Assay and screening laboratories fill 96-well plates all day. With an eight-channel hand pipette that means twelve passes a plate, sore thumbs and uneven volumes. They need a benchtop 96-channel pipetting station that fills or empties a whole plate in one action. One person carries it between benches and works it from the front.

A rack of tips, a trough and a plate must be ready on it together. The user sets the volume as a number, and each transfer must repeat it whoever is working. Used tips must come off without being touched. Only the throw-away tips meet the sample.

The maker is a laboratory-instrument firm with a small machine shop. Moulds must be simple ones that open in a straight pull, and one fitter assembles each unit by hand. Volume: 200 a year.

| Need | Target or limit |
|---|---|
| Volume in each channel | up to 250 µL, in steps of 0.2 µL or finer |
| Labware | ANSI/SLAS base 127.76 x 85.48 mm, 8 x 12 wells at 9 mm, up to 50 mm high |
| Tips | 50 to 59 mm long; collar 6.4 mm outside; bore 5.2 mm at the mouth, narrowing 0.07 mm per mm |
| Raised tips | the longest pass over the highest labware |
| Tip over well | within 1 mm of centre |
| Depth in the liquid | repeatable, adjustable over at least 30 mm at trough and plate |
| Hand force | 120 N to fit 96 tips, 30 N to raise or lower without tips; stays at any height |
| Bench room, in every position, power lead apart | 510 wide x 310 deep x 480 mm high |
| Mass | 13 kg at most |
| Supply | 24 V desktop unit, 60 W, 5.5 mm plug |
| Surroundings | 4 to 40 °C, wiped with 70% ethanol |

## Design

**What the numbers demand**

Three loads shape the station. Fitting tips pushes up on the head, pistons drag in 96 seals at once, and the whole weight hangs on the handles when it is carried. I design the structure for 5 N a tip, so 96 x 5 = 480 N on the head.

**Three stations inside 510 mm**

Either the labware moves under a fixed head, or the head moves over fixed labware. A tray with three places 143 mm apart is about 422 mm long and travels 286 mm, so it sweeps 708 mm. That breaks the width limit, so the head moves.

The deck is 452 x 192 x 16 mm, milled from aluminium 6061-T6. With its bent-rod handles the station is 458 mm wide. Two nests of 128.3 x 86.1 mm are cut into the deck. The tips stand in a taller acetal holder, sunk so that its floor is level with the nests.

The head rides on a bought profile rail behind the labware. A sprung ball drops into one of three notches in a hardened strip, so one hand can find a station. Loose locating pins would need the other hand. Rubber-sleeved screws end the slide.

With all four feet under the deck, the station would rock back at about 20 N of pull against the lift's top stop, less than the 30 N allowed for raising. Two outriggers, flat bars of 25 x 6 mm let into the deck's underside, therefore carry the rear feet 140 mm behind the deck's middle. The station weighs about 109 N and balances an estimated 16 mm behind that middle, and the raised grip is 403 mm from the rear feet. Rocking it then takes 109 x (140 - 16) / 403 = 34 N, without ballast.

**Lift and hand force**

With the head down, the nozzle ends are 34 mm above the nest floor. A 59 mm tip, seated 6.4 mm deep, must clear 50 mm of labware. That takes 50 + 59 - 6.4 - 34 = 68.6 mm of lift. I give it 75 mm.

Pressing the head down directly would need the full seating force, several times the 120 N allowed. A lever solves this. Its arms are pinned to the column and tied to the sliding foot by two links, which swing to take up the arc. A pin in a slot would do the same job with a sliding contact to wear. At the tip rack the grip moves about 4 mm for each millimetre of the head. Past its bend each arm runs 55 mm to the grip. With 47 mm the raised grip would be 21 mm from the housing, close enough to trap fingers; 55 mm holds it 26 mm off.

Two long springs balance the head. Each has a rate of 0.11 N/mm and is compressed from 475 to 170 mm, so the pair pushes with 2 x 0.11 x 305 = 67 N at the bottom and 51 N at the top. The moving head weighs an estimated 58 N. Friction washers under disc springs cover the difference and hold the head where it is left. The sizes of the parts set the disc springs' squeeze at 0.27 mm, so screw torque does not.

**Sealing 96 tips with one hand**

Lowering the head takes about 7.5 N, which leaves (120 - 7.5) x 4 / 96 = 4.7 N for each tip. A plain cone seals only when it is wedged, and nothing limits how hard. I put a soft EPDM O-ring in a groove on each nozzle, 4.5 mm from the end. Where the cones meet, the ring is squeezed about 16%, and the hand feels a stop.

The nozzles are moulded in PVDF, since 19,200 a year repay a mould. The mould parts at the flange so that no seam crosses the cone, and the groove is turned afterwards. It leaves about 0.65 mm of wall over the air bore.

**Moving the air**

A 4 mm piston sweeps 12.57 µL per mm, so 250 µL takes 19.9 mm. The stroke is 21 mm, with 2.5 mm below zero for blow-out. A 5 mm piston would move 0.196 µL per motor step, with almost nothing in hand against 0.2. A 3 mm piston needs a 35.4 mm stroke and a taller head, for a fineness nobody asked for.

Pistons are headed from stainless wire and ground. Each runs through a greased O-ring held in a gland 5.7 mm across, which squeezes the 1 mm cord by 15%.

I estimate up to 630 N from seals, tips and return springs. The stepper gives 290 N mm. On a ball screw of 2 mm lead at 90% that makes 290 x 2π / 2 x 0.9 = 820 N. A sliding screw at about 40% would make 364 N and stall. The ball screw does not lock itself, so the seals' drag holds the volume.

**Getting the tips off**

Driven past blow-out, the piston plate meets four rods and pushes a stripper down 6 mm. Its underside has 0.3 mm steps, so two columns of tips start at a time. The outermost tips wait up to 2.6 mm for the plate and are then pushed 3.4 mm. From the 6.4 mm seat they need 2.2 mm to leave the ring.

**Depth stops and controls**

At trough and plate the column lands on a post with a screwed knob, which stops it anywhere from 10 to 56 mm of lift. The knob's rod is 56 mm long, and the spring under it closes to 10 mm, inside the 12 mm left at the lowest setting.

At the rack a fixed post catches the column at 9 mm of lift. Without it, and with no rack in the holder, the left arm could land on the handle, or on a hand there. The post keeps them about 23 mm apart at the handle's front corner and over 40 mm at its middle. It can't be higher, since 50 mm tips seat at 50 - 6.4 - 34 = 9.6 mm of lift.

Eight keys are embossed in one closed film, so ethanol finds no gaps round them. Dial and display are there to set the volume as a number; the board's software has still to be written. The clear guard is PET, because ethanol crazes acrylic.

**Making 200 a year**

Deck, column and blocks are milled and anodised, with round inside corners, and the column's front seats are cut in one set-up. Arms and links are laser-cut from 6 mm plate and reamed. Posts, studs and grip come from bright bar, the outriggers from flat bar. The PC-ABS housing is moulded square to its sloping panel, so a straight pull releases it, and the openings in floor and back are milled. Rails, screw, motor, bearings, seals, display and switches are bought.

**Order of assembly**

1. Outriggers, feet, handles, rack holder, detent strip, rail and posts go on the deck.
2. Foot, mast and spring rods follow; each spring is shut in by a bush and screw.
3. The column takes its drive guides and sensor, then the top plate with screw and motor.
4. The head is built on the bench, pistons last, and bolted on over dowels.
5. Guard, links, arms, housing and panel finish it.

**Check against the brief**

- Volume: met; 21 mm x 12.57 = 264 µL. How closely it repeats is to be tested by weighing water.
- Step: met; 2 mm / 200 x 12.57 = 0.126 µL.
- Labware and tips: met by the 9 mm grid, nests of 128.3 x 86.1 mm for the 127.76 x 85.48 mm base, and a nozzle cone that meets the bore (5.2 - 4.75) / 0.07 = 6.4 mm deep.
- Raised tips: met; 59 mm tips end 56 mm above the nest floor.
- Tip over well: to be tested. Nest play is 0.27 mm each way along the slide and 0.31 mm across it; I expect 0.3 mm more from the detent.
- Depth: range met. 59 mm tips reach the nest floor at 18.6 mm of lift; with 4 mm allowed for the plate's or trough's own bottom, they have 56 - 18.6 - 4 = 33.4 mm of range. A knob rod 11 mm shorter would leave 22.4 mm and miss. 50 mm tips have more. How closely the depth repeats is to be tested.
- Fitting tips: to be tested. I expect about 100 N. At the full 5 N a tip it would be 128 N and miss; above 4.7 N the ring's squeeze must come down.
- Raising and lowering: to be tested; 15 N at most expected, more if friction runs high. Holding at any height depends on the same friction.
- Bench room: met; 458 x 303 x 433 mm of 510 x 310 x 480 mm through the whole lever swing, outriggers included.
- Mass: met, about 11 kg of 13 kg.
- Supply: met, about 15 W of 60 W at 24 V, through a 5.5 mm socket.
- Ethanol and temperature: materials chosen for them; to be tested.
- Tips shed untouched: to be tested with real tips; the travel above allows for it.
- Only the tips meet the sample: to be confirmed on the same tips. If the taper runs to the point, a 50 mm tip holds about 380 µL below the nozzle.

Some weak spots remain. The station should tip forward at 109 x (85 + 16) / (144 - 85) = 187 N on the grip, and rocks back at about 34 N of pull against the top stop, little more than the 30 N allowed for raising. The balance point must be measured before release; if it lies more than 29 mm behind the deck's middle, the deck's front needs ballast. At the rack the left arm stops about 23 mm from the handle's front corner, short of the 25 mm that spares a finger, so the handle must be lowered there. With the head parked and down, the arms stop 41.3 - 9.5 - 19 = 13 mm above the deck, so the mast's rest pads must stand higher. Nothing locks the slide for carrying or while the head is low. A 100 N shove against a knob set 8 mm up puts about 100 x 14 / 3.04 = 460 MPa into its M4 rod, enough to bend it, and a higher setting is worse. A bolt that only the raised head draws must lock the foot at each station and where the head parks, 10 mm left of the middle one; anywhere else it must keep the head up.

How the raised head draws the bolt, and how the head is held up between stations, has still to be worked out. The model that follows doesn't have this lock yet. It guards the user, so it holds up the release.

design.py (build123d, millimetres) builds the pieces and their assembly, and ends with product, the parts list, where each made piece names the folder of its shop programs. Its other words: bodies: what moves as one, the first standing still; joins: how the copies of a body hold; joints: a tree, each at 0 in the pose drawn; after: joints that move first; holds_by: the pair that keeps a setting, or hand, or load; stops: copies that meet at the end of a range; loops: pins that close a linkage; couples: gears, screws, belts and cables; followers: pushed along until they touch; springs: their two ends; cables: drawn only; order: each copy with the way it comes from, and how far; show: about six seconds of the product at work; comes_out: pulls right out; yearly: how many are made in a year; spec: the ratings, loads, sizes and flows of such a product. Part 1 of 3:

FILE: design.py
"""Benchtop 96-channel pipetting station, 250 microlitres."""
from math import acos, atan2, cos, degrees, radians, sin, sqrt, tan

from build123d import *


# Threads: pitch, clearance hole, counterbore; socket cap head, button head (diameter, height), key
PITCH = {2: 0.4, 2.5: 0.45, 3: 0.5, 4: 0.7, 5: 0.8, 6: 1, 8: 1.25}
CLEAR = {2: 2.4, 2.5: 2.9, 3: 3.4, 4: 4.5, 5: 5.5}
SINK = {2: 4.2, 2.5: 5, 3: 6, 4: 7.5, 5: 9}
CAP = {2: 3.8, 2.5: 4.5, 3: 5.5, 4: 7, 5: 8.5}
BUTTON = {2.5: (4.7, 1.4), 3: (5.7, 1.65), 4: (7.6, 2.2), 5: (9.5, 2.75)}
KEY = {2: 1.5, 2.5: 2, 3: 2.5, 4: 3, 5: 4}
CONE = 2.24  # a countersunk head over its thread
SIDES = (-1, 1)


def pairs(x, *ys):
    """Places to the left and right of the middle."""
    return [(s * x, y) for y in ys for s in SIDES]


def row(pitch, count, middle=0):
    return [middle + pitch * (k - (count - 1) / 2) for k in range(count)]


# Miniature profile rails, sizes 12 wide, 15 and 9: length, width, height, screw pitch, screws, their thread, counterbore depth;
# carriage: top, underside, width, length, holes along and across, thread depth
DECK_RAIL = dict(l=360, w=24, h=8, pitch=40, n=9, m=4, sink=4.5, top=14, gap=3.4, cw=40, cl=60, bx=28, by=28, deep=3.6)
LIFT_RAIL = dict(l=150, w=15, h=10, pitch=40, n=4, m=3, sink=4.5, top=16, gap=4, cw=32, cl=58.8, bx=25, by=25, deep=4)
DRIVE_RAIL = dict(l=95, w=9, h=6.5, pitch=20, n=5, m=3, sink=3.5, top=10, gap=2, cw=20, cl=39.9, bx=16, by=15, deep=3)
EDGE_PLAY = 0.1  # the upright rails and their carriages lie against milled edges
DOWEL_D, DOWEL_IN, DOWEL_TIGHT, DOWEL_SLIP, DOWEL_CORE = 3, 6, 2.98, 3.02, 2.8  # ISO 8734 3 m6 x 12, pressed in by half its length

# Deck
DECK_L, DECK_W, DECK_T, DECK_R, DECK_BEVEL = 452, 192, 16, 12, 5
# Outriggers, let into the deck's underside, carry the rear feet, so that a pull on the raised grip doesn't rock the station back
OUTRIGGER_X, OUTRIGGER_Y, OUTRIGGER_L, OUTRIGGER_W, OUTRIGGER_T, OUTRIGGER_R, OUTRIGGER_PLAY = 178, 106, 88, 25, 6, 4, 0.1
OUTRIGGER_HOLES, OUTRIGGER_TAP = (-36, -20), 7
OUTRIGGER_SCREWS = pairs(OUTRIGGER_X, *[OUTRIGGER_Y + y for y in OUTRIGGER_HOLES])
PAD_D, PAD_H, PADS = 20, 3, pairs(200, -85) + pairs(OUTRIGGER_X, OUTRIGGER_Y + 34)
DECK_TOP = PAD_H + DECK_T
STATION, NEST_Y = 143, -16
NEST_L, NEST_W, NEST_DEEP, NEST_LEAD = 128.3, 86.1, 5, 1.5  # SBS nest, for a base of 127.76 x 85.48
RELIEF_D = 6  # corner reliefs
RELIEFS = pairs(NEST_L / 2 - 1.8, 1.8 - NEST_W / 2, NEST_W / 2 - 1.8)
NESTS = [(0, NEST_Y), (STATION, NEST_Y)]
GROOVE_L, GROOVE_D, GROOVE_Y = 406, 8, -76.5
RAIL_Y, SEAT_L, SEAT_W, SEAT_DEEP, SEAT_R = 56, 380, 24.2, 1, 3
RAIL_HOLES = [(x, RAIL_Y) for x in row(DECK_RAIL["pitch"], DECK_RAIL["n"])]
STRIP_L, STRIP_W, STRIP_T, STRIP_Y, STRIP_SCREW_X, NOTCH_D = 320, 10, 2.8, 84, 153, 3  # detent strip
STRIP_SCREWS, NOTCHES = pairs(STRIP_SCREW_X, STRIP_Y), [(x, 0) for x in row(STATION, 3)]
SEATS = [(RAIL_Y, SEAT_L, SEAT_W, SEAT_DEEP), (STRIP_Y, STRIP_L + 0.6, STRIP_W + 0.6, STRIP_T)]
HANDLE_D, HANDLE_X, HANDLE_SPAN, HANDLE_R, HANDLE_LEG, HANDLE_SLANT, HANDLE_LEAN = 8, 217, 102, 12, 13, 2, 28
HANDLE_HOLES, HANDLE_SINK, HANDLE_TAP = pairs(HANDLE_X, -HANDLE_SPAN / 2, HANDLE_SPAN / 2), 7, 9
DECK_TAP, LONG_TAP = 8, 10

# Rack holder
HOLDER_H, HOLDER_FLOOR, HOLDER_LIP, HOLDER_WALL, HOLDER_BACK, HOLDER_R, HOLDER_LEAD = 37, 4, 12, 4, 8, 3, 0.8
HOLDER_SUNK, HOLDER_PLAY = NEST_DEEP + HOLDER_FLOOR, 0.15  # its floor lies level with the nests, so that tips 59 long lift clear of their rack
HOLDER_AT, HOLDER_SEAT = (-STATION, NEST_Y), DECK_T - HOLDER_SUNK
HOLDER_L = NEST_L + 2 * HOLDER_WALL
HOLDER_Y0, HOLDER_Y1 = -NEST_W / 2 - HOLDER_WALL, NEST_W / 2 + HOLDER_BACK
FLOOR_SCREWS, WALL_SCREWS, WALL_SINK, WALL_HOLE = pairs(56, 22), pairs(43, NEST_W / 2 + HOLDER_BACK / 2), 3, 3

# Depth posts; the column lands on their knobs, at a lift of 10 to 56
POST_D, THUMB_H, THUMB_EDGE, POSTS = 6, 12, 0.5, [(x + 65, 32) for x, _ in NESTS]
POST_H, THUMB_GAP = 48, 8  # the knob screws down until tips 50 long reach the bottom of a plate
POST_SOCKET, POST_ROOT = 6.1, 14  # bonded into the deck with retaining compound
RACK_STOP_AT, RACK_STOP_H = (-201, 45), 59  # a fixed post at the rack catches the column at a lift of 9, before an arm reaches the handle
POST_TAP, POST_BORE, THUMB_TAP, THUMB_ROD, THUMB_SHANK = 17, 4.2, 7.5, 56, 50  # inside
POST_SPRING = dict(wire=0.22, outer=3.1, active_coils=44, free_length=70, fitted_length=POST_ROOT + POST_H + THUMB_GAP - THUMB_SHANK)

# Foot and mast; the foot's origin is the middle of the deck carriage's top
PARK, LIFT = -10, 75
FOOT_Z = DECK_TOP - SEAT_DEEP + DECK_RAIL["top"]
FOOT_W, FOOT_TAIL, FOOT_FRONT, FOOT_BACK, FOOT_LOW, FOOT_TOP, FOOT_R = 100, 86, -19, 40, -11, 9, 5.5
BAY_L, BAY_BACK, BAY_R, TUNNEL_W, TUNNEL_TOP = 68, DECK_RAIL["cw"] / 2, 3, 26, -4  # the carriage lies against the back of its bay
EAR_X0, EAR_T, EAR_TOP, EAR_SCREWS, EAR_DOWELS = 14, 10, 34, pairs(30, 16, 28), pairs(20, 22)
FOOT_SINK = 4
MAST_W, MAST_T, MAST_H, MAST_SEAT = 108, 12, 168, LIFT_RAIL["w"] + EDGE_PLAY
REST_D, REST_H, REST_X = 10, 3, 18  # rubber pads that end the descent
OVERRUN, BUMPER_D, BUMPER_BORE, BUMPER_H = 0.5, 12, 8, 5  # ends the slide: a rubber sleeve on the knurled head of a seated screw
BUMPERS = pairs(STATION + OVERRUN + (FOOT_W + BUMPER_D) / 2, 73)
PLUNGER_L, BALL_D, BALL_OUT, PLUNGER_GAP = 16, 4.5, 1.5, 0.7

# Head; origins lie on the middle of the nozzle grid
GRID, COLUMNS, ROWS = 9, 12, 8  # pitch 9, wells 96
CHANNELS = [(x, y) for y in row(GRID, ROWS) for x in row(GRID, COLUMNS)]
HEAD_W, HEAD_FRONT, HEAD_BACK, HEAD_R, HEAD_Z = 132, -42, 43, 4, 69
BLOCK_H, UPPER_H, UPPER_BACK, UPPER_Z = 40, 38, 36, 54
BOLT_X, BOLT_SINK = 59, 4
LOWER_BOLTS, UPPER_BOLTS = pairs(BOLT_X, 5.5, BLOCK_H - 5.5), pairs(BOLT_X, 6, UPPER_H - 6)
HEAD_DOWELS, PLATE_DOWELS, SEAL_DOWEL_IN = pairs(BOLT_X, 20), pairs(5 * GRID, 0), 9.5
PLUG_D, PLUG_T, PLUGS = 17, 3, [(x, UPPER_H / 2) for x in row(22.5, 5)]
PLUG_TIGHT = 0.08
PLUG_RIM = [(PLUG_D / 2 - 0.2, PLUG_T), ((PLUG_D + PLUG_TIGHT) / 2, PLUG_T - 0.5), ((PLUG_D + PLUG_TIGHT) / 2, 0)]
HOLLOW_D, HOLLOW_DEEP = 15, 60  # lightening bores behind the plugs
PLATE_SCREWS, PLATE_TAP = [(x, y) for y in row(3 * GRID, 3) for x in row(4 * GRID, 3)], 6.5
PISTON_D, PISTON_L, PISTON_HEAD, PISTON_HEAD_T, PISTON_LEAD = 4, 41, 5.5, 1.4, (0.4, 1.2)  # 250 microlitres in 19.9 mm
BORE_D, GLAND_D, GLAND_DEEP, CORD = 4.3, 5.7, 1.15, 1  # a greased O-ring 4 x 1, squeezed 15 %, spreads to the gland's depth and can't shuttle
PISTON_PLATE_L, PISTON_PLATE_W, PISTON_PLATE_T, PISTON_HOLE = 116, 71, 2.5, 4.6
SEAL_PLATE_T, GUIDE_D = 3, 4.1
NOZZLE_PLATE_T, NOZZLE_HOLE, NOZZLE_SCREW_SINK = 6, 5.75, 2.7
# One mat seals the nozzles' flanges; a like one presses each piston's head onto the piston plate with five times its seal's drag
MAT_L, MAT_W, MAT_T, MAT_R, MAT_SQUEEZE, MAT_PLAY = 110, 71, 2, 4, 0.4, 0.5  # flanges and heads squeeze it 20 %, and it swells between them
TIP_D, TIP_TAPER, TIP_CONE = 4.75, 0.07, 10  # tip cone 200
RING_D, RING_UP, RING_GROOVE = 3.4, 4.5, 1.25  # a soft O-ring, squeezed 16 to 18 %, seals and holds the tip, so the cone need not wedge
RING_BORE = 3.3  # the O-ring's free size: the groove's floor stretches it 3 %
NOZZLE_L, NOZZLE_ROOT, NOZZLE_BORE, FLANGE_D, FLANGE_T = 22.4, 5.66, (2, 2.5), 7, PISTON_HEAD_T
MAT_SEAT, MAT_STOP_D, MAT_STOP_HOLE = FLANGE_T + MAT_T - MAT_SQUEEZE, 5, 5.2  # a sleeve on each screw fixes the squeeze
STRIPPER_W, STRIPPER_T, STRIPPER_STEP, STRIPPER_HOLE = 74, 7.5, 0.3, 5.9  # the steps start two columns of tips at a time
STRIPPER_GRIP = 3.5  # four screws from below hold it to its rods, so the nozzles come off with the head in place
PUSH_RODS, PUSH_D, PUSH_HEAD, PUSH_HEAD_T, PUSH_TAP, PUSH_HOLE = pairs(5 * GRID, -2 * GRID, 2 * GRID), 3.5, 5, 2, 5.5, 3.8
WELL_D, WELL_DEEP = 5.4, 21
STROKE, BLOW_OUT = 21, 2.5
DOWN = UPPER_Z - PISTON_PLATE_T - BLOCK_H - SEAL_PLATE_T
PUSH_TOP = UPPER_Z - PISTON_PLATE_T - BLOW_OUT
PUSH_L = PUSH_TOP + NOZZLE_PLATE_T
STRIPPER_SPRING = dict(wire=0.5, outer=4.9, active_coils=18, free_length=37, fitted_length=PUSH_TOP - PUSH_HEAD_T - BLOCK_H + WELL_DEEP)
GUARD_T, GUARD_R, GUARD_W, GUARD_DEEP, GUARD_H, GUARD_GAP = 2, 2.5, 134, 90, 80, 0.8
FINGER_D, FINGER_Y, FINGER_Z = 26, 72, -20
GUARD_SCREWS, GUARD_TAP = pairs(35, UPPER_H - 6), 9

# Column; its origin is the middle of the front face's lower edge
COLUMN_Y = NEST_Y + HEAD_BACK
COLUMN_T, COLUMN_H, COLUMN_IN, WINDOW_W, COLUMN_R = 35, 155, 108, 72, 5
LEDGE_Y, CHANNEL_Y, WEB_H, BOLT_TAP, RAIL_TAP = 16, 20, 39, 11, 7
SADDLE_Y, SADDLE_Z, SADDLE_SINK, LIFT_RAIL_Z = 21, 19, 14.5, 88
SADDLE_W, LIP_W, LIP_Y = LIFT_RAIL["cw"] + EDGE_PLAY, 40, 23
MAST_Y = COLUMN_Y + SADDLE_Y + LIFT_RAIL["top"] - SEAT_DEEP
EAR_Y = MAST_Y + MAST_T - RAIL_Y
LIFT_HOLES = [(0, z) for z in row(LIFT_RAIL["pitch"], LIFT_RAIL["n"], LIFT_RAIL_Z)]
DRIVE_X, DRIVE_RAIL_Z = 42, 91.5
LEDGE_W = 2 * DRIVE_X + DRIVE_RAIL["w"] + EDGE_PLAY
DRIVE_HOLES = pairs(DRIVE_X, *row(DRIVE_RAIL["pitch"], DRIVE_RAIL["n"], DRIVE_RAIL_Z))
SADDLE_HOLES = pairs(LIFT_RAIL["by"] / 2, *row(LIFT_RAIL["bx"], 2, SADDLE_Z))
CATCH_X, CATCH_Z, TRACK_W = 45, 40, 13  # two more bumpers, on the column's back, run in tracks of the mast and end the rise
TRACK_L = LIFT + TRACK_W + 1
TRACKS = pairs(CATCH_X, HEAD_Z + CATCH_Z + LIFT + (BUMPER_D - TRACK_L) / 2 - FOOT_Z - FOOT_TOP)
SENSOR_X, SENSOR_Z, SENSOR_PITCH, SENSOR_TAB, BEAM_UP, BEAM_OUT = -26, 28, 8, 2, 6, 10.5  # home sensor
SENSOR_HOLES = [(x, SENSOR_Z) for x in row(SENSOR_PITCH, 2, SENSOR_X)]
NICHE_W, NICHE_Z, NICHE_DEEP, NICHE_R = 18, 22, 13, 3
FLAG_AT, FLAG_TAP, FLAG_L = (SENSOR_X, NICHE_DEEP - BEAM_OUT), 12, 30  # cuts the beam from the pistons' zero downward, so homing leaves the tips on

# Piston drive: 290 N mm on a ball screw 8 x 2 give 820 N, against 630 N at most from seals, tips and stripper springs
SCREW_Y, SCREW_D, LEAD, SCREW_L = 8.5, 8, 2, 85
JOURNAL_D, JOURNAL_L, JOURNAL_THREAD, JOURNAL_PITCH, END_D, END_L, SHAFT_FLAT = 6, 24, 8, 0.75, 4, 8, 0.5
NUT_BORE, NUT_FLANGE_T, NUT_TAP, NUT_CIRCLE, NUT_ANGLE = 14.5, 4, 8, 21, radians(30)
NUT_HOLES = pairs(NUT_CIRCLE / 2 * cos(NUT_ANGLE), *row(NUT_CIRCLE * sin(NUT_ANGLE), 2, SCREW_Y))
NUT_SEAT, NUT_BAY_W, NUT_BAY_Y, NUT_BAY_R = UPPER_H - 7.5, 28, -1, 5  # sunk, which leaves room for a finger under the top plate
DRIVE_FRONT, DRIVE_EAR, DRIVE_W, BOSS_Y, DRIVE_SINK = UPPER_BACK - HEAD_BACK, -0.5, 105, 19, 3.5
BOSS_W = 2 * DRIVE_X - DRIVE_RAIL["cw"] - EDGE_PLAY
DRIVE_BACK = LEDGE_Y - DRIVE_RAIL["top"]
DRIVE_SCREWS = [p for x in row(DRIVE_RAIL["by"], 2, DRIVE_X) for p in pairs(x, *row(DRIVE_RAIL["bx"], 2, UPPER_H / 2))]
TOP_T, TOP_W, TOP_BAR_Y, TONGUE_W, TONGUE_Y, TOP_R = 12, 107.6, 10, 58, -16, 5
CHIN_T, CHIN_Y, CHIN_WELL = 7, 12, 6.5  # the tongue is thicker under the motor
TAIL_Y = MAST_Y + MAST_T - COLUMN_Y
TOP_SCREWS, TOP_SINK, TOP_TAP = pairs(45, 26), 5.5, 11
MOTOR_W, MOTOR_L, MOTOR_PITCH, PILOT_D, PILOT_HOLE, SHAFT_D, SHAFT_L = 42.3, 48, 31, 22, 22.1, 5, 24  # NEMA 17
MOTOR_Z, MOTOR_GRIP, MOTOR_HOLES = 45, 6, pairs(MOTOR_PITCH / 2, *row(MOTOR_PITCH, 2, SCREW_Y))  # on four spacers
SUPPORT_W, SUPPORT_GRIP, SUPPORT_TAP, RINGS_L = 28, 3, 8, 20  # a fixed support FK06 takes the screw's thrust
SUPPORT_HOLES = pairs(SUPPORT_W / sqrt(8), *row(SUPPORT_W / sqrt(2), 2, SCREW_Y))
COUPLING_D, COUPLING_L, COUPLING_Z, COUPLING_SET, LOCK_NUT_T = 19, 20, 12.5, 6, 3.2
COUPLING_HUBS = [(END_D, 3.5), (SHAFT_D, COUPLING_L - 3.5)]
STOP_AT, STOP_L, STOP_THREAD, STOP_TAP, STOP_HOLE, STOP_WELL = (25, 10), 40, 11, 13, 8.5, 14  # a shoulder screw inside the column ends the stroke
STOP_Z = UPPER_Z + STROKE - STOP_L
WIRE_AT, WIRE_D, WIRE_WAY = (SENSOR_X, 14.5), 4.1, 5
CONDUIT_Z, CONDUIT_L = 45, 115  # leads the sensor's wires through drive plate, top plate and floor
HOUSING_SCREWS, HOUSING_TAP = pairs(25, -12) + pairs(38, 15), 7

# Counterbalance; each spring pushes a bush, which the rod's screw keeps on when the top plate is off
PIN_D, BUSH_D, BUSH_FLANGE, BUSH_LIP, BUSH_L, TIE_BUSH_L = 8, 10, 15, 1, 7.5, 5.5
ROD_D, ROD_HOLE, ROD_STUD, ROD_TAP, RODS = 8, 10.5, 8, 12, pairs(28, 26.5)
TOMMY_D, TOMMY_Z = 3, 40  # a cross hole to tighten the rod by
ROD_L = HEAD_Z + COLUMN_H + LIFT - FOOT_Z - FOOT_TOP
FOOT_RODS = [(x, y + COLUMN_Y - RAIL_Y) for x, y in RODS]
LIFT_SPRING = dict(wire=1.1, outer=11, active_coils=120, free_length=475, fitted_length=ROD_L - LIFT - TOP_T - BUSH_LIP)

# Lever
PIVOT_Y, PIVOT_Z, LINK_Y = 20, 59, 33
ARM_T, ARM_W, ARM_REAR, ARM_KNEE, ARM_NOSE, ARM_ANGLE, KNEE_R, ARM_X = 6, 19, 70, 144, 55, 37, 12, 71  # the nose holds the raised grip 26 off the housing
LINK_W, GRIP_D, BAR_TAP, SPACER_BORE = 16, 16, 14, 8.1
COLLAR_D, COLLAR_T, SPIGOT_L, STUD_PLAY, STUD_BORE, STUD_TAP = 14, 3.9, 2, 0.4, 5.2, 15
PIN_FIT, SHIM_T, THRUST_T = 0.04, 1, 1.6
DISCS, DISC_T, DISC_FREE, DISC_SQUEEZE = 4, 0.6, 1.05, 0.27  # each stack presses a link onto a nylon washer with 350 N, which holds the head
DISC_H = DISC_FREE - DISC_SQUEEZE
STUD_L = COLLAR_T + BUSH_L + STUD_PLAY
LINK_X = FOOT_TAIL / 2 + ARM_X - HEAD_W / 2
SHIM_X = LINK_X - BUSH_LIP - SHIM_T
SHOULDER_X = SHIM_X - DISCS * DISC_H
SPACER_L = ARM_X - LINK_X - ARM_T - THRUST_T
ARM_WAY = Vector(cos(radians(ARM_ANGLE)), sin(radians(ARM_ANGLE)))
REAR, KNEE = ARM_WAY * ARM_REAR, ARM_WAY * -ARM_KNEE
NOSE = KNEE - Vector(ARM_NOSE, 0)
PIVOT, HEEL = Vector(COLUMN_Y + PIVOT_Y, HEAD_Z + PIVOT_Z), Vector(RAIL_Y + LINK_Y, FOOT_Z)
TIE, GRIP = PIVOT + REAR, PIVOT + NOSE
LINK_L = (TIE - HEEL).length

# Control housing; the panel's origin is the middle of its front
HOUSING_H, HOUSING_R, HOUSING_WALL, HOUSING_EDGE, PANEL_TILT, PANEL_AT = 136, 10, 3, 1, 24, (0, -70, 72)
DRAFT, CORE_DRAFT = 0.6, 1
SIDE_WALL, RIM, GASKET_T, GASKET_ROOM, LAND_D = 3.6, 1.7, 1.5, 1, 8.6  # the panel squeezes a closed-cell gasket on a ledge inside the rim
PANEL_T, OVERLAY_T, PANEL_INSET, OVERLAY_INSET = 2, 0.3, RIM + 0.3, 3.4
PANEL_SEAT = OVERLAY_T + PANEL_T
BOSSES, BOSS_D, BOSS_CORE = pairs(60, -62, 62), 20, 16  # cored from behind
PANEL_SCREWS, INSERT_D, INSERT_L = pairs(56, -58, 58), 5, 4  # heat-set inserts
VIEW_W, VIEW_H, VIEW_R, VIEW_Y, VIEW_LAP, WINDOW_PLAY = 88, 20, 4, 43.5, 1, 0.2
SMALL_KEY, LARGE_KEY, KEY_PROUD, KEY_FLANK, KEY_TRAVEL = 13, 16, 0.6, 0.4, 0.25  # embossed in the closed overlay
SMALL_KEYS, LARGE_KEYS = pairs(17, 10) + pairs(33.5, -19) + pairs(13.5, -49.5), pairs(43.5, -49.5)
KEY_PADS = [(SMALL_KEYS, SMALL_KEY), (LARGE_KEYS, LARGE_KEY)]
DIAL_AT, DIAL_D, DIAL_H, DIAL_GAP, DIAL_EDGE, DIAL_HOLE = (0, -20), 35, 14, 1, 0.8, 8
ENCODER_BUSH = 7  # the overlay closes round it
DIAL_BORE, DIAL_DEEP, DIAL_RECESS, DIAL_SET_Z = 6.05, 11, (9, 2.5), 7
STANDOFF_D, STANDOFF_L, SWITCH_H, ENCODER_H, ENCODER_LUGS = 4.2, 10, 10.5, 6.5, pairs(5.6, 0)
BOARD_W, BOARD_H, BOARD_Y, BOARD_T, BOARD_HOLE = 100, 76, -18, 1.6, 2.7
BOARD_SCREWS, DISPLAY_SCREWS = pairs(29, -38) + pairs(36, 8), pairs(47.5, *row(28.5, 2, VIEW_Y))
DISPLAY_T = 5
BOARD_Z = -OVERLAY_T - STANDOFF_L
KEY_Z = BOARD_Z + SWITCH_H
JACK_AT = (51, COLUMN_T, 72)  # barrel socket 5.5 x 2.5
MOTOR_GAP, MOTOR_GAP_R = MOTOR_W + 1, 4
FLOOR_HOLES = [(HOUSING_SCREWS, CLEAR[3]), (RODS, 10.8), ([WIRE_AT], WIRE_WAY)]
BACK_HOLES = [([JACK_AT[::2]], 12.2), ([(x, z) for z in row(7, 2, 28) + row(7, 2, 84) for x in row(7, 9)], 3)]  # socket and vents
SOCKETS = {"supply": (43, -31), "motor": (0, 13), "display": (-28, 15.5), "home": (-43, -6)}  # on the back of the board

UP, DOWNWARD, FRONT, BACK, LEFT, RIGHT = (0, 0, 1), (0, 0, -1), (0, -1, 0), (0, 1, 0), (-1, 0, 0), (1, 0, 0)
ON, UNDER = (Align.CENTER, Align.CENTER, Align.MIN), (Align.CENTER, Align.CENTER, Align.MAX)
PANEL = Location(PANEL_AT, (90 - PANEL_TILT, 0, 0))


def at(x, y, z, out=UP):
    return Location(Plane((x, y, z), z_dir=out))


def flat(points, z, out=UP):
    """Places (x, y) on a level face."""
    return [at(x, y, z, out) for x, y in points]


def upright(points, y, out=FRONT):
    """Places (x, z) on a front or back face."""
    return [at(x, y, z, out) for x, z in points]


def shifted(points, by):
    return [(x + by[0], y + by[1]) for x, y in points]


def drill(places, d, deep):
    with Locations(*places):
        Cylinder(d / 2, deep, align=UNDER, mode=Mode.SUBTRACT)


def core_deep(m, deep):
    return deep + 2 * PITCH[m]


def tap(places, m, deep):
    drill(places, m - PITCH[m], core_deep(m, deep))
    drill(places, m, deep)


def dowel_hole(places, d, deep=DOWEL_IN):
    drill(places, DOWEL_CORE, deep + 2)
    drill(places, d, deep + 1)


def counterbore(places, m, sink, through):
    drill(places, CLEAR[m], through)
    drill(places, SINK[m], sink)


def countersink(places, m, through):
    drill(places, CLEAR[m], through)
    with Locations(*places):
        Cone(0, CONE * m / 2, CONE * m / 2, align=UNDER, mode=Mode.SUBTRACT)


def box(w, y0, y1, z0, z1, x=0, mode=Mode.ADD):
    with Locations((x, (y0 + y1) / 2, z0)):
        Box(w, y1 - y0, z1 - z0, align=ON, mode=mode)


def turned(*points):
    """A piece turned about z from its half section (radius, z)."""
    with BuildPart() as piece:
        with BuildSketch(Plane.XZ):
            Polygon(*points, align=None)
        revolve(axis=Axis.Z)
    return piece.part


def make_ring(outer, bore, high):
    return turned((bore / 2, 0), (outer / 2, 0), (outer / 2, high), (bore / 2, high))


def make_spring(size):
    return make_ring(size["outer"], size["outer"] - 2 * size["wire"], size["fitted_length"])


def carriage_holes(rail):
    return pairs(rail["bx"] / 2, *row(rail["by"], 2))


# ---------------------------------------------------------------- deck

def deck_outline():
    with BuildSketch() as outline:
        RectangleRounded(DECK_L, DECK_W, DECK_R)
    return outline.sketch


def make_deck():
    with BuildPart() as deck:
        extrude(deck_outline(), DECK_T)
        chamfer(deck.edges().group_by(Axis.Z)[-1], DECK_BEVEL)
        with BuildSketch(Plane.XY.offset(DECK_T)):
            with Locations(*NESTS):
                RectangleRounded(NEST_L + 2 * NEST_LEAD, NEST_W + 2 * NEST_LEAD, RELIEF_D / 2 + NEST_LEAD)
        extrude(amount=-NEST_LEAD, taper=45, mode=Mode.SUBTRACT)
        with BuildSketch(Plane.XY.offset(DECK_T)):
            with Locations(*NESTS):
                RectangleRounded(NEST_L, NEST_W, RELIEF_D / 2)
                with Locations(*RELIEFS):
                    Circle(RELIEF_D / 2)
        extrude(amount=-NEST_DEEP, mode=Mode.SUBTRACT)
        with Locations(at(0, GROOVE_Y, DECK_T, RIGHT)):
            Cylinder(GROOVE_D / 2, GROOVE_L, mode=Mode.SUBTRACT)
            with Locations((0, 0, -GROOVE_L / 2), (0, 0, GROOVE_L / 2)):
                Sphere(GROOVE_D / 2, mode=Mode.SUBTRACT)
        for y, length, width, deep in SEATS:
            with BuildSketch(Plane.XY.offset(DECK_T)):
                with Locations((0, y)):
                    RectangleRounded(length, width, SEAT_R)
            extrude(amount=-deep, mode=Mode.SUBTRACT)
        with BuildSketch(Plane.XY.offset(DECK_T)):
            with Locations(HOLDER_AT):
                add(holder_outline(HOLDER_PLAY))
        extrude(amount=-HOLDER_SUNK, mode=Mode.SUBTRACT)
        tap(flat(RAIL_HOLES, DECK_T - SEAT_DEEP), DECK_RAIL["m"], LONG_TAP)
        tap(flat(STRIP_SCREWS, DECK_T - STRIP_T), 3, DECK_TAP)
        tap(flat(BUMPERS, DECK_T), 5, LONG_TAP)
        drill(flat(POSTS + [RACK_STOP_AT], DECK_T), POST_SOCKET, POST_ROOT)
        drill(flat(shifted(FLOOR_SCREWS, HOLDER_AT), HOLDER_SEAT), 4, HOLDER_SEAT)
        drill(flat(shifted(WALL_SCREWS, HOLDER_AT), HOLDER_SEAT), 2.5, HOLDER_SEAT)
        counterbore(flat(HANDLE_HOLES, 0, DOWNWARD), 4, HANDLE_SINK, DECK_T)
        with BuildSketch():
            with Locations(*pairs(OUTRIGGER_X, OUTRIGGER_Y)):
                RectangleRounded(OUTRIGGER_W + 2 * OUTRIGGER_PLAY, OUTRIGGER_L + 2 * OUTRIGGER_PLAY, OUTRIGGER_R + OUTRIGGER_PLAY)
        extrude(amount=OUTRIGGER_T, mode=Mode.SUBTRACT)
        tap(flat(OUTRIGGER_SCREWS, OUTRIGGER_T, DOWNWARD), 4, OUTRIGGER_TAP)
    return deck.part


def make_outrigger():
    """Its origin is the middle of its underside."""
    with BuildPart() as bar:
        with BuildSketch():
            RectangleRounded(OUTRIGGER_W, OUTRIGGER_L, OUTRIGGER_R)
        extrude(amount=OUTRIGGER_T)
        countersink(flat([(0, y) for y in OUTRIGGER_HOLES], 0, DOWNWARD), 4, OUTRIGGER_T)
    return bar.part


def make_handle():
    """Leans toward +x."""
    with BuildLine() as half:
        leg = Line((0, -HANDLE_SPAN / 2, 0), (0, -HANDLE_SPAN / 2, HANDLE_LEG))
        lean = Vector(sin(radians(HANDLE_LEAN)), 0, cos(radians(HANDLE_LEAN)))
        knee = TangentArc(leg @ 1, leg @ 1 + Vector(1 - lean.Z, 0, lean.X) * HANDLE_R, tangent=UP)
        slant = Line(knee @ 1, knee @ 1 + lean * HANDLE_SLANT)
        corner = TangentArc(slant @ 1, slant @ 1 + (lean + Vector(BACK)) * HANDLE_R, tangent=lean)
        Line(corner @ 1, corner @ 1 + Vector(BACK) * (HANDLE_SPAN / 2 - HANDLE_R))
    with BuildPart() as handle:
        with BuildSketch():
            with Locations(leg @ 0):
                Circle(HANDLE_D / 2)
        sweep(path=half.wire())
        tap([at(*leg @ 0, DOWNWARD)], 4, HANDLE_TAP)
        mirror(about=Plane.XZ)
    return handle.part


def holder_outline(grow=0):
    with BuildSketch() as outline:
        with Locations((0, (HOLDER_Y0 + HOLDER_Y1) / 2)):
            RectangleRounded(HOLDER_L + 2 * grow, HOLDER_Y1 - HOLDER_Y0 + 2 * grow, HOLDER_R + grow)
    return outline.sketch


def make_rack_holder():
    with BuildPart() as holder:
        extrude(holder_outline(), HOLDER_H)
        with BuildSketch(Plane.XY.offset(HOLDER_H)):
            RectangleRounded(NEST_L + 2 * HOLDER_LEAD, NEST_W + 2 * HOLDER_LEAD, RELIEF_D / 2 + HOLDER_LEAD)
        extrude(amount=-HOLDER_LEAD, taper=45, mode=Mode.SUBTRACT)
        with BuildSketch(Plane.XY.offset(HOLDER_FLOOR)):  # SBS nest
            RectangleRounded(NEST_L, NEST_W, RELIEF_D / 2)
            with Locations(*RELIEFS):
                Circle(RELIEF_D / 2)
        extrude(amount=HOLDER_H, mode=Mode.SUBTRACT)
        box(NEST_L, HOLDER_Y0, 0, HOLDER_FLOOR + HOLDER_LIP, HOLDER_H, mode=Mode.SUBTRACT)
        countersink(flat(FLOOR_SCREWS, HOLDER_FLOOR), 4, HOLDER_FLOOR)
        drill(flat(WALL_SCREWS, HOLDER_H), WALL_HOLE, HOLDER_H)
        drill(flat(WALL_SCREWS, HOLDER_H), SINK[2.5], WALL_SINK)
    return holder.part


def make_detent_strip():
    with BuildPart() as strip:
        with BuildSketch():
            RectangleRounded(STRIP_L, STRIP_W, SEAT_R)
            with Locations(*NOTCHES):
                Circle(NOTCH_D / 2, mode=Mode.SUBTRACT)
        extrude(amount=STRIP_T)
        countersink(flat(pairs(STRIP_SCREW_X, 0), STRIP_T), 3, STRIP_T)
    return strip.part


def stud(m, length):
    """Half section of a threaded end under z = 0, with its chamfer and relief."""
    p, r = PITCH[m], m / 2
    return [(0, -length), (r - 0.7 * p, -length), (r, 0.7 * p - length), (r, -2 * p), (r - 0.7 * p, -2 * p), (r - 0.7 * p, 0)]


def make_post():
    with BuildPart() as post:
        with Locations((0, 0, POST_H)):
            Cylinder(POST_D / 2, POST_H + POST_ROOT, align=UNDER)
        drill([at(0, 0, POST_H - POST_TAP)], POST_BORE, POST_H)
        drill([at(0, 0, POST_H)], 4, POST_TAP)
    return post.part


def make_rack_stop():
    with BuildPart() as stop:
        with Locations((0, 0, RACK_STOP_H)):
            Cylinder(POST_D / 2, RACK_STOP_H + POST_ROOT, align=UNDER)
        chamfer(stop.edges().group_by(Axis.Z)[-1], THUMB_EDGE)
    return stop.part


def make_post_knob():
    with BuildPart() as knob:
        Cylinder(POST_D / 2, THUMB_H, align=ON)
        chamfer(knob.edges().group_by(Axis.Z)[-1], THUMB_EDGE)
        tap([at(0, 0, 0, DOWNWARD)], 4, THUMB_TAP)
    return knob.part


# ---------------------------------------------------------------- foot and mast

def foot_outline():
    with BuildSketch() as outline:
        with Locations((0, (FOOT_FRONT + FOOT_BACK) / 2)):
            Rectangle(FOOT_W, FOOT_BACK - FOOT_FRONT)
        fillet(outline.vertices().group_by(Axis.Y)[0], FOOT_R)
    return outline.sketch


def make_foot():
    with BuildPart() as foot:
        with BuildSketch(Plane.XY.offset(FOOT_LOW)):
            add(foot_outline())
        extrude(amount=EAR_TOP - FOOT_LOW)
        for s in SIDES:
            box(FOOT_W - FOOT_TAIL, EAR_Y, FOOT_BACK, FOOT_LOW, EAR_TOP, s * FOOT_W / 2, Mode.SUBTRACT)
        box(FOOT_W, FOOT_FRONT, EAR_Y, FOOT_TOP, EAR_TOP, mode=Mode.SUBTRACT)
        box(FOOT_W, EAR_Y + EAR_T, FOOT_BACK, FOOT_TOP, EAR_TOP, mode=Mode.SUBTRACT)
        box(2 * EAR_X0, FOOT_FRONT, FOOT_BACK, FOOT_TOP, EAR_TOP, mode=Mode.SUBTRACT)
        box(FOOT_W, -TUNNEL_W / 2, TUNNEL_W / 2, FOOT_LOW, TUNNEL_TOP, mode=Mode.SUBTRACT)
        with BuildSketch():
            with Locations((0, BAY_BACK)):
                RectangleRounded(BAY_L, FOOT_W, BAY_R, align=(Align.CENTER, Align.MAX))
        extrude(amount=FOOT_LOW, mode=Mode.SUBTRACT)
        counterbore(flat(carriage_holes(DECK_RAIL), FOOT_TOP), 3, FOOT_SINK, FOOT_TOP)
        drill(flat(FOOT_RODS, FOOT_TOP), 6, FOOT_TOP)
        drill([at(0, STRIP_Y - RAIL_Y, FOOT_TOP)], 8, FOOT_TOP - FOOT_LOW)
        drill(upright(EAR_SCREWS, EAR_Y), CLEAR[5], EAR_T)
        drill(upright(EAR_DOWELS, EAR_Y), DOWEL_TIGHT, EAR_T)
        studs = [at(s * FOOT_TAIL / 2, LINK_Y, 0, (s, 0, 0)) for s in SIDES]
        tap(studs, 5, STUD_TAP)
        drill(studs, PIN_D, SPIGOT_L + STUD_PLAY)
    return foot.part


def make_mast():
    with BuildPart() as mast:
        box(MAST_W, 0, MAST_T, 0, MAST_H)
        box(MAST_SEAT, 0, SEAT_DEEP, 0, MAST_H, mode=Mode.SUBTRACT)
        with BuildSketch(Plane.XZ):
            with Locations(*TRACKS):
                RectangleRounded(TRACK_W, TRACK_L, BUMPER_D / 2)
        extrude(amount=-BUMPER_H, mode=Mode.SUBTRACT)
        drill(upright(shifted(EAR_DOWELS, (0, -FOOT_TOP)), 0), DOWEL_SLIP, MAST_T)
        drill(upright(LIFT_HOLES, 0), 3, MAST_T)
        drill(upright(shifted(EAR_SCREWS, (0, -FOOT_TOP)), 0), 5, MAST_T)
    return mast.part


def make_spring_rod():
    with BuildPart() as rod:
        add(turned(*stud(6, ROD_STUD), (ROD_D / 2, 0), (ROD_D / 2, ROD_L), (0, ROD_L)))
        tap([at(0, 0, ROD_L)], 5, ROD_TAP)
        drill([at(0, -ROD_D / 2, TOMMY_Z, FRONT)], TOMMY_D, ROD_D)
    return rod.part


# ---------------------------------------------------------------- column and piston drive

def make_column():
    with BuildPart() as column:
        box(HEAD_W, 0, COLUMN_T, 0, COLUMN_H)
        box(WINDOW_W, CHANNEL_Y, COLUMN_T, 0, COLUMN_H, mode=Mode.SUBTRACT)
        box(LIP_W, CHANNEL_Y, LIP_Y, 0, WEB_H)
        box(SADDLE_W, SADDLE_Y, LIP_Y, 0, WEB_H, mode=Mode.SUBTRACT)
        for x, width, z, r, deep in ((0, COLUMN_IN, WEB_H, COLUMN_R, LEDGE_Y - SEAT_DEEP), (0, LEDGE_W, WEB_H, COLUMN_R, LEDGE_Y),
                                     (0, WINDOW_W, WEB_H, COLUMN_R, COLUMN_T), (SENSOR_X, NICHE_W, NICHE_Z, NICHE_R, NICHE_DEEP)):
            with BuildSketch(Plane.XZ):
                with Locations((x, z)):
                    RectangleRounded(width, COLUMN_H, r, align=(Align.CENTER, Align.MIN))
            extrude(amount=-deep, mode=Mode.SUBTRACT)
        box(COLUMN_IN, 0, COLUMN_T, COLUMN_H - TOP_T, COLUMN_H, mode=Mode.SUBTRACT)
        tap(upright(LOWER_BOLTS, 0), 4, BOLT_TAP)
        tap(upright(DRIVE_HOLES, LEDGE_Y), 3, RAIL_TAP)
        dowel_hole(upright(HEAD_DOWELS, 0), DOWEL_TIGHT)
        drill(upright(SENSOR_HOLES, NICHE_DEEP), 3, CHANNEL_Y - NICHE_DEEP)
        tap(upright(pairs(CATCH_X, CATCH_Z), COLUMN_T, BACK), 5, LONG_TAP)
        drill(flat([STOP_AT], 0, DOWNWARD), STOP_HOLE, WEB_H)
        drill(flat([STOP_AT], 0, DOWNWARD), STOP_WELL, STOP_Z)
        counterbore(upright(SADDLE_HOLES, 0), 3, SADDLE_SINK, SADDLE_Y)
        tap(flat(TOP_SCREWS, COLUMN_H - TOP_T), 5, TOP_TAP)
        studs = [at(s * HEAD_W / 2, PIVOT_Y, PIVOT_Z, (s, 0, 0)) for s in SIDES]
        tap(studs, 5, STUD_TAP)
        drill(studs, PIN_D, SPIGOT_L + STUD_PLAY)
    return column.part


def top_outline():
    with BuildSketch() as outline:
        with Locations((0, (TOP_BAR_Y + COLUMN_T) / 2)):
            Rectangle(TOP_W, COLUMN_T - TOP_BAR_Y)
        with Locations((0, (TONGUE_Y + TAIL_Y) / 2)):
            Rectangle(TONGUE_W, TAIL_Y - TONGUE_Y)
        fillet([v for v in outline.vertices() if abs(v.X) == TONGUE_W / 2 and TONGUE_Y < v.Y < TAIL_Y], TOP_R)
    return outline.sketch


def make_top_plate():
    with BuildPart() as plate:
        extrude(top_outline(), TOP_T)
        box(TONGUE_W, TONGUE_Y, CHIN_Y, -CHIN_T, 0)
        drill(flat(MOTOR_HOLES, TOP_T - MOTOR_GRIP), CHIN_WELL, TOP_T + CHIN_T)
        drill(flat([(0, SCREW_Y)], TOP_T), PILOT_HOLE, TOP_T + CHIN_T)
        drill(flat(MOTOR_HOLES, TOP_T), CLEAR[3], TOP_T)
        drill(flat(RODS, TOP_T), ROD_HOLE, TOP_T)
        drill(flat([WIRE_AT], TOP_T), WIRE_D, TOP_T)
        counterbore(flat(TOP_SCREWS, TOP_T), 5, TOP_SINK, TOP_T)
        tap(flat(SUPPORT_HOLES, TOP_T), 3, SUPPORT_TAP)
        tap(flat(HOUSING_SCREWS, TOP_T), 3, HOUSING_TAP)
    return plate.part


def make_drive_plate():
    with BuildPart() as plate:
        for width, back in ((HEAD_W, DRIVE_EAR), (DRIVE_W, DRIVE_BACK), (BOSS_W, BOSS_Y)):
            box(width, DRIVE_FRONT, back, 0, UPPER_H)
        drill(upright(UPPER_BOLTS, DRIVE_FRONT), 4, DRIVE_EAR - DRIVE_FRONT)
        counterbore(upright(DRIVE_SCREWS, DRIVE_FRONT), 3, DRIVE_SINK, DRIVE_BACK - DRIVE_FRONT)
        drill(flat([(0, SCREW_Y)], UPPER_H), NUT_BORE, UPPER_H)
        with BuildSketch(Plane.XY.offset(NUT_SEAT)):
            with Locations((0, NUT_BAY_Y)):
                RectangleRounded(NUT_BAY_W, NUT_BAY_W, NUT_BAY_R, align=(Align.CENTER, Align.MIN))
        extrude(amount=UPPER_H, mode=Mode.SUBTRACT)
        tap(flat(NUT_HOLES, NUT_SEAT), 3, NUT_TAP)
        drill(upright(HEAD_DOWELS, DRIVE_FRONT), DOWEL_TIGHT, DRIVE_EAR - DRIVE_FRONT)
        drill(flat([WIRE_AT], UPPER_H), WIRE_WAY, UPPER_H)
        drill(flat([FLAG_AT], UPPER_H), CLEAR[4], UPPER_H - FLAG_TAP)
        drill(flat([FLAG_AT], FLAG_TAP), 4, FLAG_TAP)
        tap(flat([STOP_AT], 0, DOWNWARD), 6, STOP_TAP)
    return plate.part


# ---------------------------------------------------------------- head

def head_outline(back=HEAD_BACK):
    with BuildSketch() as outline:
        with Locations((0, (HEAD_FRONT + back) / 2)):
            Rectangle(HEAD_W, back - HEAD_FRONT)
        fillet(outline.vertices().group_by(Axis.Y)[0], HEAD_R)
    return outline.sketch


def make_cylinder_block():
    with BuildPart() as block:
        extrude(head_outline(), BLOCK_H)
        drill(flat(CHANNELS, BLOCK_H), BORE_D, BLOCK_H)
        drill(flat(CHANNELS, BLOCK_H), GLAND_D, GLAND_DEEP)
        drill(flat(PUSH_RODS, BLOCK_H), PUSH_HOLE, BLOCK_H)
        drill(flat(PUSH_RODS, BLOCK_H), WELL_D, WELL_DEEP)
        with BuildSketch():
            RectangleRounded(MAT_L + 2 * MAT_PLAY, MAT_W + 2 * MAT_PLAY, MAT_R)
        extrude(amount=MAT_SEAT, mode=Mode.SUBTRACT)
        tap(flat(PLATE_SCREWS, BLOCK_H) + flat(PLATE_SCREWS, MAT_SEAT, DOWNWARD), 2.5, PLATE_TAP)
        counterbore(upright(LOWER_BOLTS, HEAD_FRONT), 4, BOLT_SINK, HEAD_BACK - HEAD_FRONT)
        dowel_hole(flat(PLATE_DOWELS, BLOCK_H), DOWEL_TIGHT, SEAL_DOWEL_IN)
        dowel_hole(flat(PLATE_DOWELS, MAT_SEAT, DOWNWARD), DOWEL_TIGHT)
        dowel_hole(upright(HEAD_DOWELS, HEAD_BACK, BACK), DOWEL_SLIP)
    return block.part


def make_seal_plate():
    with BuildPart() as plate:
        extrude(head_outline(), SEAL_PLATE_T)
        drill(flat(CHANNELS, SEAL_PLATE_T), GUIDE_D, SEAL_PLATE_T)
        drill(flat(PUSH_RODS, SEAL_PLATE_T), WELL_D, SEAL_PLATE_T)
        drill(flat(PLATE_DOWELS, SEAL_PLATE_T), DOWEL_SLIP, SEAL_PLATE_T)
        countersink(flat(PLATE_SCREWS, SEAL_PLATE_T), 2.5, SEAL_PLATE_T)
    return plate.part


def make_piston_block():
    with BuildPart() as block:
        extrude(head_outline(UPPER_BACK), UPPER_H)
        with BuildSketch():  # the pad's seat runs out at the back
            with Locations((0, -MAT_W / 2 - MAT_PLAY)):
                RectangleRounded(MAT_L + 2 * MAT_PLAY, MAT_L, MAT_R, align=(Align.CENTER, Align.MIN))
        extrude(amount=MAT_SEAT, mode=Mode.SUBTRACT)
        tap(flat(PLATE_SCREWS, MAT_SEAT, DOWNWARD), 2.5, PLATE_TAP - 1)
        dowel_hole(upright(HEAD_DOWELS, UPPER_BACK, BACK), DOWEL_SLIP)
        counterbore(upright(UPPER_BOLTS, HEAD_FRONT), 4, BOLT_SINK, UPPER_BACK - HEAD_FRONT)
        drill(upright(PLUGS, HEAD_FRONT), HOLLOW_D, HOLLOW_DEEP)
        drill(upright(PLUGS, HEAD_FRONT), PLUG_D, PLUG_T)
        tap(upright(GUARD_SCREWS, HEAD_FRONT), 4, GUARD_TAP)
    return block.part


def make_piston_plate():
    """Its origin lies on the face with the countersinks."""
    with BuildPart() as plate:
        with BuildSketch():
            RectangleRounded(PISTON_PLATE_L, PISTON_PLATE_W, HEAD_R)
        extrude(amount=PISTON_PLATE_T)
        drill(flat(CHANNELS, 0, DOWNWARD), PISTON_HOLE, PISTON_PLATE_T)
        countersink(flat(PLATE_SCREWS, 0, DOWNWARD), 2.5, PISTON_PLATE_T)
    return plate.part


def piston_section(stock=0):
    r, (lead_r, lead_z) = PISTON_D / 2 + stock, PISTON_LEAD
    return [(0, -PISTON_L), (r - lead_r, -PISTON_L), (r, lead_z - PISTON_L), (r, 0), (PISTON_HEAD / 2, 0), (PISTON_HEAD / 2, PISTON_HEAD_T), (0, PISTON_HEAD_T)]


def make_piston():
    return turned(*piston_section())


def make_nozzle_plate():
    with BuildPart() as plate:
        extrude(head_outline(), NOZZLE_PLATE_T)
        drill(flat(CHANNELS, NOZZLE_PLATE_T), NOZZLE_HOLE, NOZZLE_PLATE_T)
        drill(flat(PUSH_RODS, NOZZLE_PLATE_T), PUSH_HOLE, NOZZLE_PLATE_T)
        drill(flat(PLATE_DOWELS, NOZZLE_PLATE_T), DOWEL_SLIP, NOZZLE_PLATE_T)
        counterbore(flat(PLATE_SCREWS, 0, DOWNWARD), 2.5, NOZZLE_SCREW_SINK, NOZZLE_PLATE_T)
    return plate.part


def make_nozzle_mat():
    with BuildPart() as mat:
        with BuildSketch():
            RectangleRounded(MAT_L, MAT_W, MAT_R)
            with Locations(*CHANNELS, *PUSH_RODS, *PLATE_DOWELS):
                Circle(BORE_D / 2, mode=Mode.SUBTRACT)
            with Locations(*PLATE_SCREWS):
                Circle(MAT_STOP_HOLE / 2, mode=Mode.SUBTRACT)
        extrude(amount=MAT_T)
    return mat.part


def nozzle_blank():
    """Its origin lies on the flange's sealing face."""
    end, cone = -NOZZLE_L, TIP_D + TIP_TAPER * TIP_CONE
    return turned((NOZZLE_BORE[0] / 2, end), (TIP_D / 2 - 0.2, end), (TIP_D / 2 + 0.1 * TIP_TAPER, end + 0.2), (cone / 2, end + TIP_CONE),
                  (NOZZLE_ROOT / 2, -FLANGE_T), (FLANGE_D / 2, -FLANGE_T), (FLANGE_D / 2, 0), (NOZZLE_BORE[1] / 2, 0))


def make_nozzle():
    with BuildPart() as nozzle:
        add(nozzle_blank())
        with BuildSketch(Plane.XY.offset(RING_UP - NOZZLE_L)):
            Circle(FLANGE_D / 2)
            Circle(RING_D / 2, mode=Mode.SUBTRACT)
        extrude(amount=RING_GROOVE / 2, both=True, mode=Mode.SUBTRACT)
    return nozzle.part


def make_stripper():
    """Its origin lies on its top; the underside rises in steps from the middle outward."""
    with BuildPart() as plate:
        for step in range(COLUMNS // 2):
            box(2 * GRID * (step + 1) if step < COLUMNS // 2 - 1 else MAT_L, -STRIPPER_W / 2, STRIPPER_W / 2, STRIPPER_STEP * step - STRIPPER_T, 0)
        fillet([e for e in plate.edges().filter_by(Axis.Z) if abs(e.center().X) == MAT_L / 2], MAT_R)
        drill(flat(CHANNELS, 0), STRIPPER_HOLE, STRIPPER_T)
        counterbore(flat(PUSH_RODS, -STRIPPER_T, DOWNWARD), 2, STRIPPER_T - STRIPPER_GRIP, STRIPPER_T)
    return plate.part


def make_push_rod():
    with BuildPart() as rod:
        Cylinder(PUSH_D / 2, PUSH_L, align=UNDER)
        Cylinder(PUSH_HEAD / 2, PUSH_HEAD_T, align=UNDER)
        tap([at(0, 0, -PUSH_L, DOWNWARD)], 2, PUSH_TAP)
    return rod.part


def make_plug():
    """Its origin lies on the face that shows; it points into the bore along z."""
    return turned((0, PLUG_T), *PLUG_RIM, (0, 0))

def make_guard():
    """Its origin is the middle of the inner front face's upper edge."""
    with BuildPart() as guard:
        with BuildSketch():
            with Locations((0, -GUARD_T)):
                RectangleRounded(GUARD_W + 2 * GUARD_T, 2 * GUARD_DEEP, GUARD_R + GUARD_T, align=(Align.CENTER, Align.MIN))
            RectangleRounded(GUARD_W, 2 * GUARD_DEEP, GUARD_R, align=(Align.CENTER, Align.MIN), mode=Mode.SUBTRACT)
            split(bisect_by=Plane.XZ.offset(-GUARD_DEEP))
        extrude(amount=-GUARD_H)
        fillet(guard.edges().filter_by(Axis.X).group_by(Axis.Y)[-1], HEAD_R)
        drill(upright(shifted(GUARD_SCREWS, (0, -UPPER_H)), -GUARD_T), CLEAR[4], GUARD_T)
        drill([at(s * GUARD_W / 2, FINGER_Y, FINGER_Z, (-s, 0, 0)) for s in SIDES], FINGER_D, GUARD_T)
    return guard.part


# ---------------------------------------------------------------- lever

def arm_outline():
    with BuildSketch() as outline:
        with BuildLine():
            FilletPolyline(REAR, KNEE, NOSE, radius=KNEE_R + ARM_W / 2)
            offset(amount=ARM_W / 2)
        make_face()
    return outline.sketch


def make_arm(side):
    """Lies flat about its pivot; the right arm (side 1) is countersunk on top, the left one underneath."""
    with BuildPart() as arm:
        extrude(arm_outline(), ARM_T / 2, both=True)
        drill([at(0, 0, ARM_T / 2)], BUSH_D, ARM_T)
        drill([at(REAR.X, REAR.Y, ARM_T / 2)], CLEAR[5], ARM_T)
        countersink([at(NOSE.X, NOSE.Y, side * ARM_T / 2, (0, 0, side))], 5, ARM_T)
    return arm.part


def make_link():
    with BuildPart() as link:
        with BuildSketch():
            SlotCenterToCenter(LINK_L, LINK_W)
            with GridLocations(LINK_L, 1, 2, 1):
                Circle(BUSH_D / 2, mode=Mode.SUBTRACT)
        extrude(amount=ARM_T / 2, both=True)
    return link.part


def make_grip():
    with BuildPart() as grip:
        Cylinder(GRIP_D / 2, 2 * ARM_X)
        tap([at(0, 0, s * ARM_X, (0, 0, s)) for s in SIDES], 5, BAR_TAP)
    return grip.part


def make_tie_bar():
    with BuildPart() as bar:
        Cylinder(GRIP_D / 2, 2 * SHOULDER_X)
        Cylinder((PIN_D - PIN_FIT) / 2, 2 * ARM_X)
        tap([at(0, 0, s * ARM_X, (0, 0, s)) for s in SIDES], 5, BAR_TAP)
    return bar.part


def make_spacer():
    return make_ring(GRIP_D, SPACER_BORE, SPACER_L)


def make_pivot_stud():
    r, bore = (PIN_D - PIN_FIT) / 2, STUD_BORE / 2
    return turned((bore, -SPIGOT_L), (r, -SPIGOT_L), (r, 0), (COLLAR_D / 2, 0), (COLLAR_D / 2, COLLAR_T), (r, COLLAR_T), (r, STUD_L), (bore, STUD_L))


# ---------------------------------------------------------------- controls

def face_outline(inset):
    with BuildSketch() as outline:
        RectangleRounded(HEAD_W - 2 * inset, HOUSING_H - 2 * inset, HOUSING_R - inset)
    return outline.sketch


def gasket_outline():
    with BuildSketch() as outline:
        add(face_outline(RIM))
        add(face_outline(SIDE_WALL), mode=Mode.SUBTRACT)
    return outline.sketch


def housing_body(inset, draft, floor=0):
    """Draws square to the panel; floor moves its floor and back inward."""
    with BuildPart() as body:
        with BuildSketch(Plane(PANEL)):
            add(face_outline(inset))
        extrude(amount=-HOUSING_H, taper=draft)
        box(2 * HEAD_W, -HOUSING_H, COLUMN_T - floor, floor, 2 * HOUSING_H, mode=Mode.INTERSECT)
    return body.part


def corner_cones(d, start):
    with BuildPart() as cones:
        with Locations(*[PANEL * p for p in flat(BOSSES, -start)]):
            Cone(d / 2 + HOUSING_H * tan(radians(CORE_DRAFT)), d / 2, HOUSING_H, align=UNDER)
    return cones.part


def housing_room():
    with BuildPart() as room:
        add(housing_body(SIDE_WALL, CORE_DRAFT, HOUSING_WALL))
        fillet(room.faces().sort_by(Axis.Y)[-1].edges() + room.faces().sort_by(Axis.Z)[0].edges(), HOUSING_EDGE)
        add(corner_cones(BOSS_D, PANEL_SEAT), mode=Mode.SUBTRACT)
        with BuildSketch(Plane(PANEL).offset(-PANEL_SEAT - GASKET_ROOM)):
            add(face_outline(RIM))
        extrude(amount=PANEL_SEAT + GASKET_ROOM, taper=-CORE_DRAFT)
        with Locations(*[PANEL * p for p in flat(PANEL_SCREWS, -PANEL_SEAT)]):
            Cylinder(LAND_D / 2, GASKET_ROOM, align=UNDER, mode=Mode.SUBTRACT)
            Cylinder(INSERT_D / 2, INSERT_L, align=UNDER)
    return room.part


def housing_shell():
    with BuildPart() as wells:
        add(corner_cones(BOSS_CORE, PANEL_SEAT + INSERT_L))
        add(housing_body(SIDE_WALL, -DRAFT), mode=Mode.INTERSECT)
    with BuildPart() as shell:
        add(housing_body(0, DRAFT))
        fillet(shell.faces().sort_by(Axis(PANEL))[-1].edges(), HOUSING_EDGE)
        add([housing_room(), wells.part], mode=Mode.SUBTRACT)
    return shell.part


def make_housing():
    """Its origin is the middle of the column's upper front edge."""
    with BuildPart() as housing:
        add(housing_shell())
        with BuildSketch():
            with Locations((0, SCREW_Y)):
                RectangleRounded(MOTOR_GAP, MOTOR_GAP, MOTOR_GAP_R)
        extrude(amount=HOUSING_WALL, mode=Mode.SUBTRACT)
        for places, d in FLOOR_HOLES:
            drill(flat(places, 0, DOWNWARD), d, HOUSING_WALL + HOUSING_EDGE)
        for places, d in BACK_HOLES:
            drill(upright(places, COLUMN_T, BACK), d, HOUSING_WALL)
    return housing.part
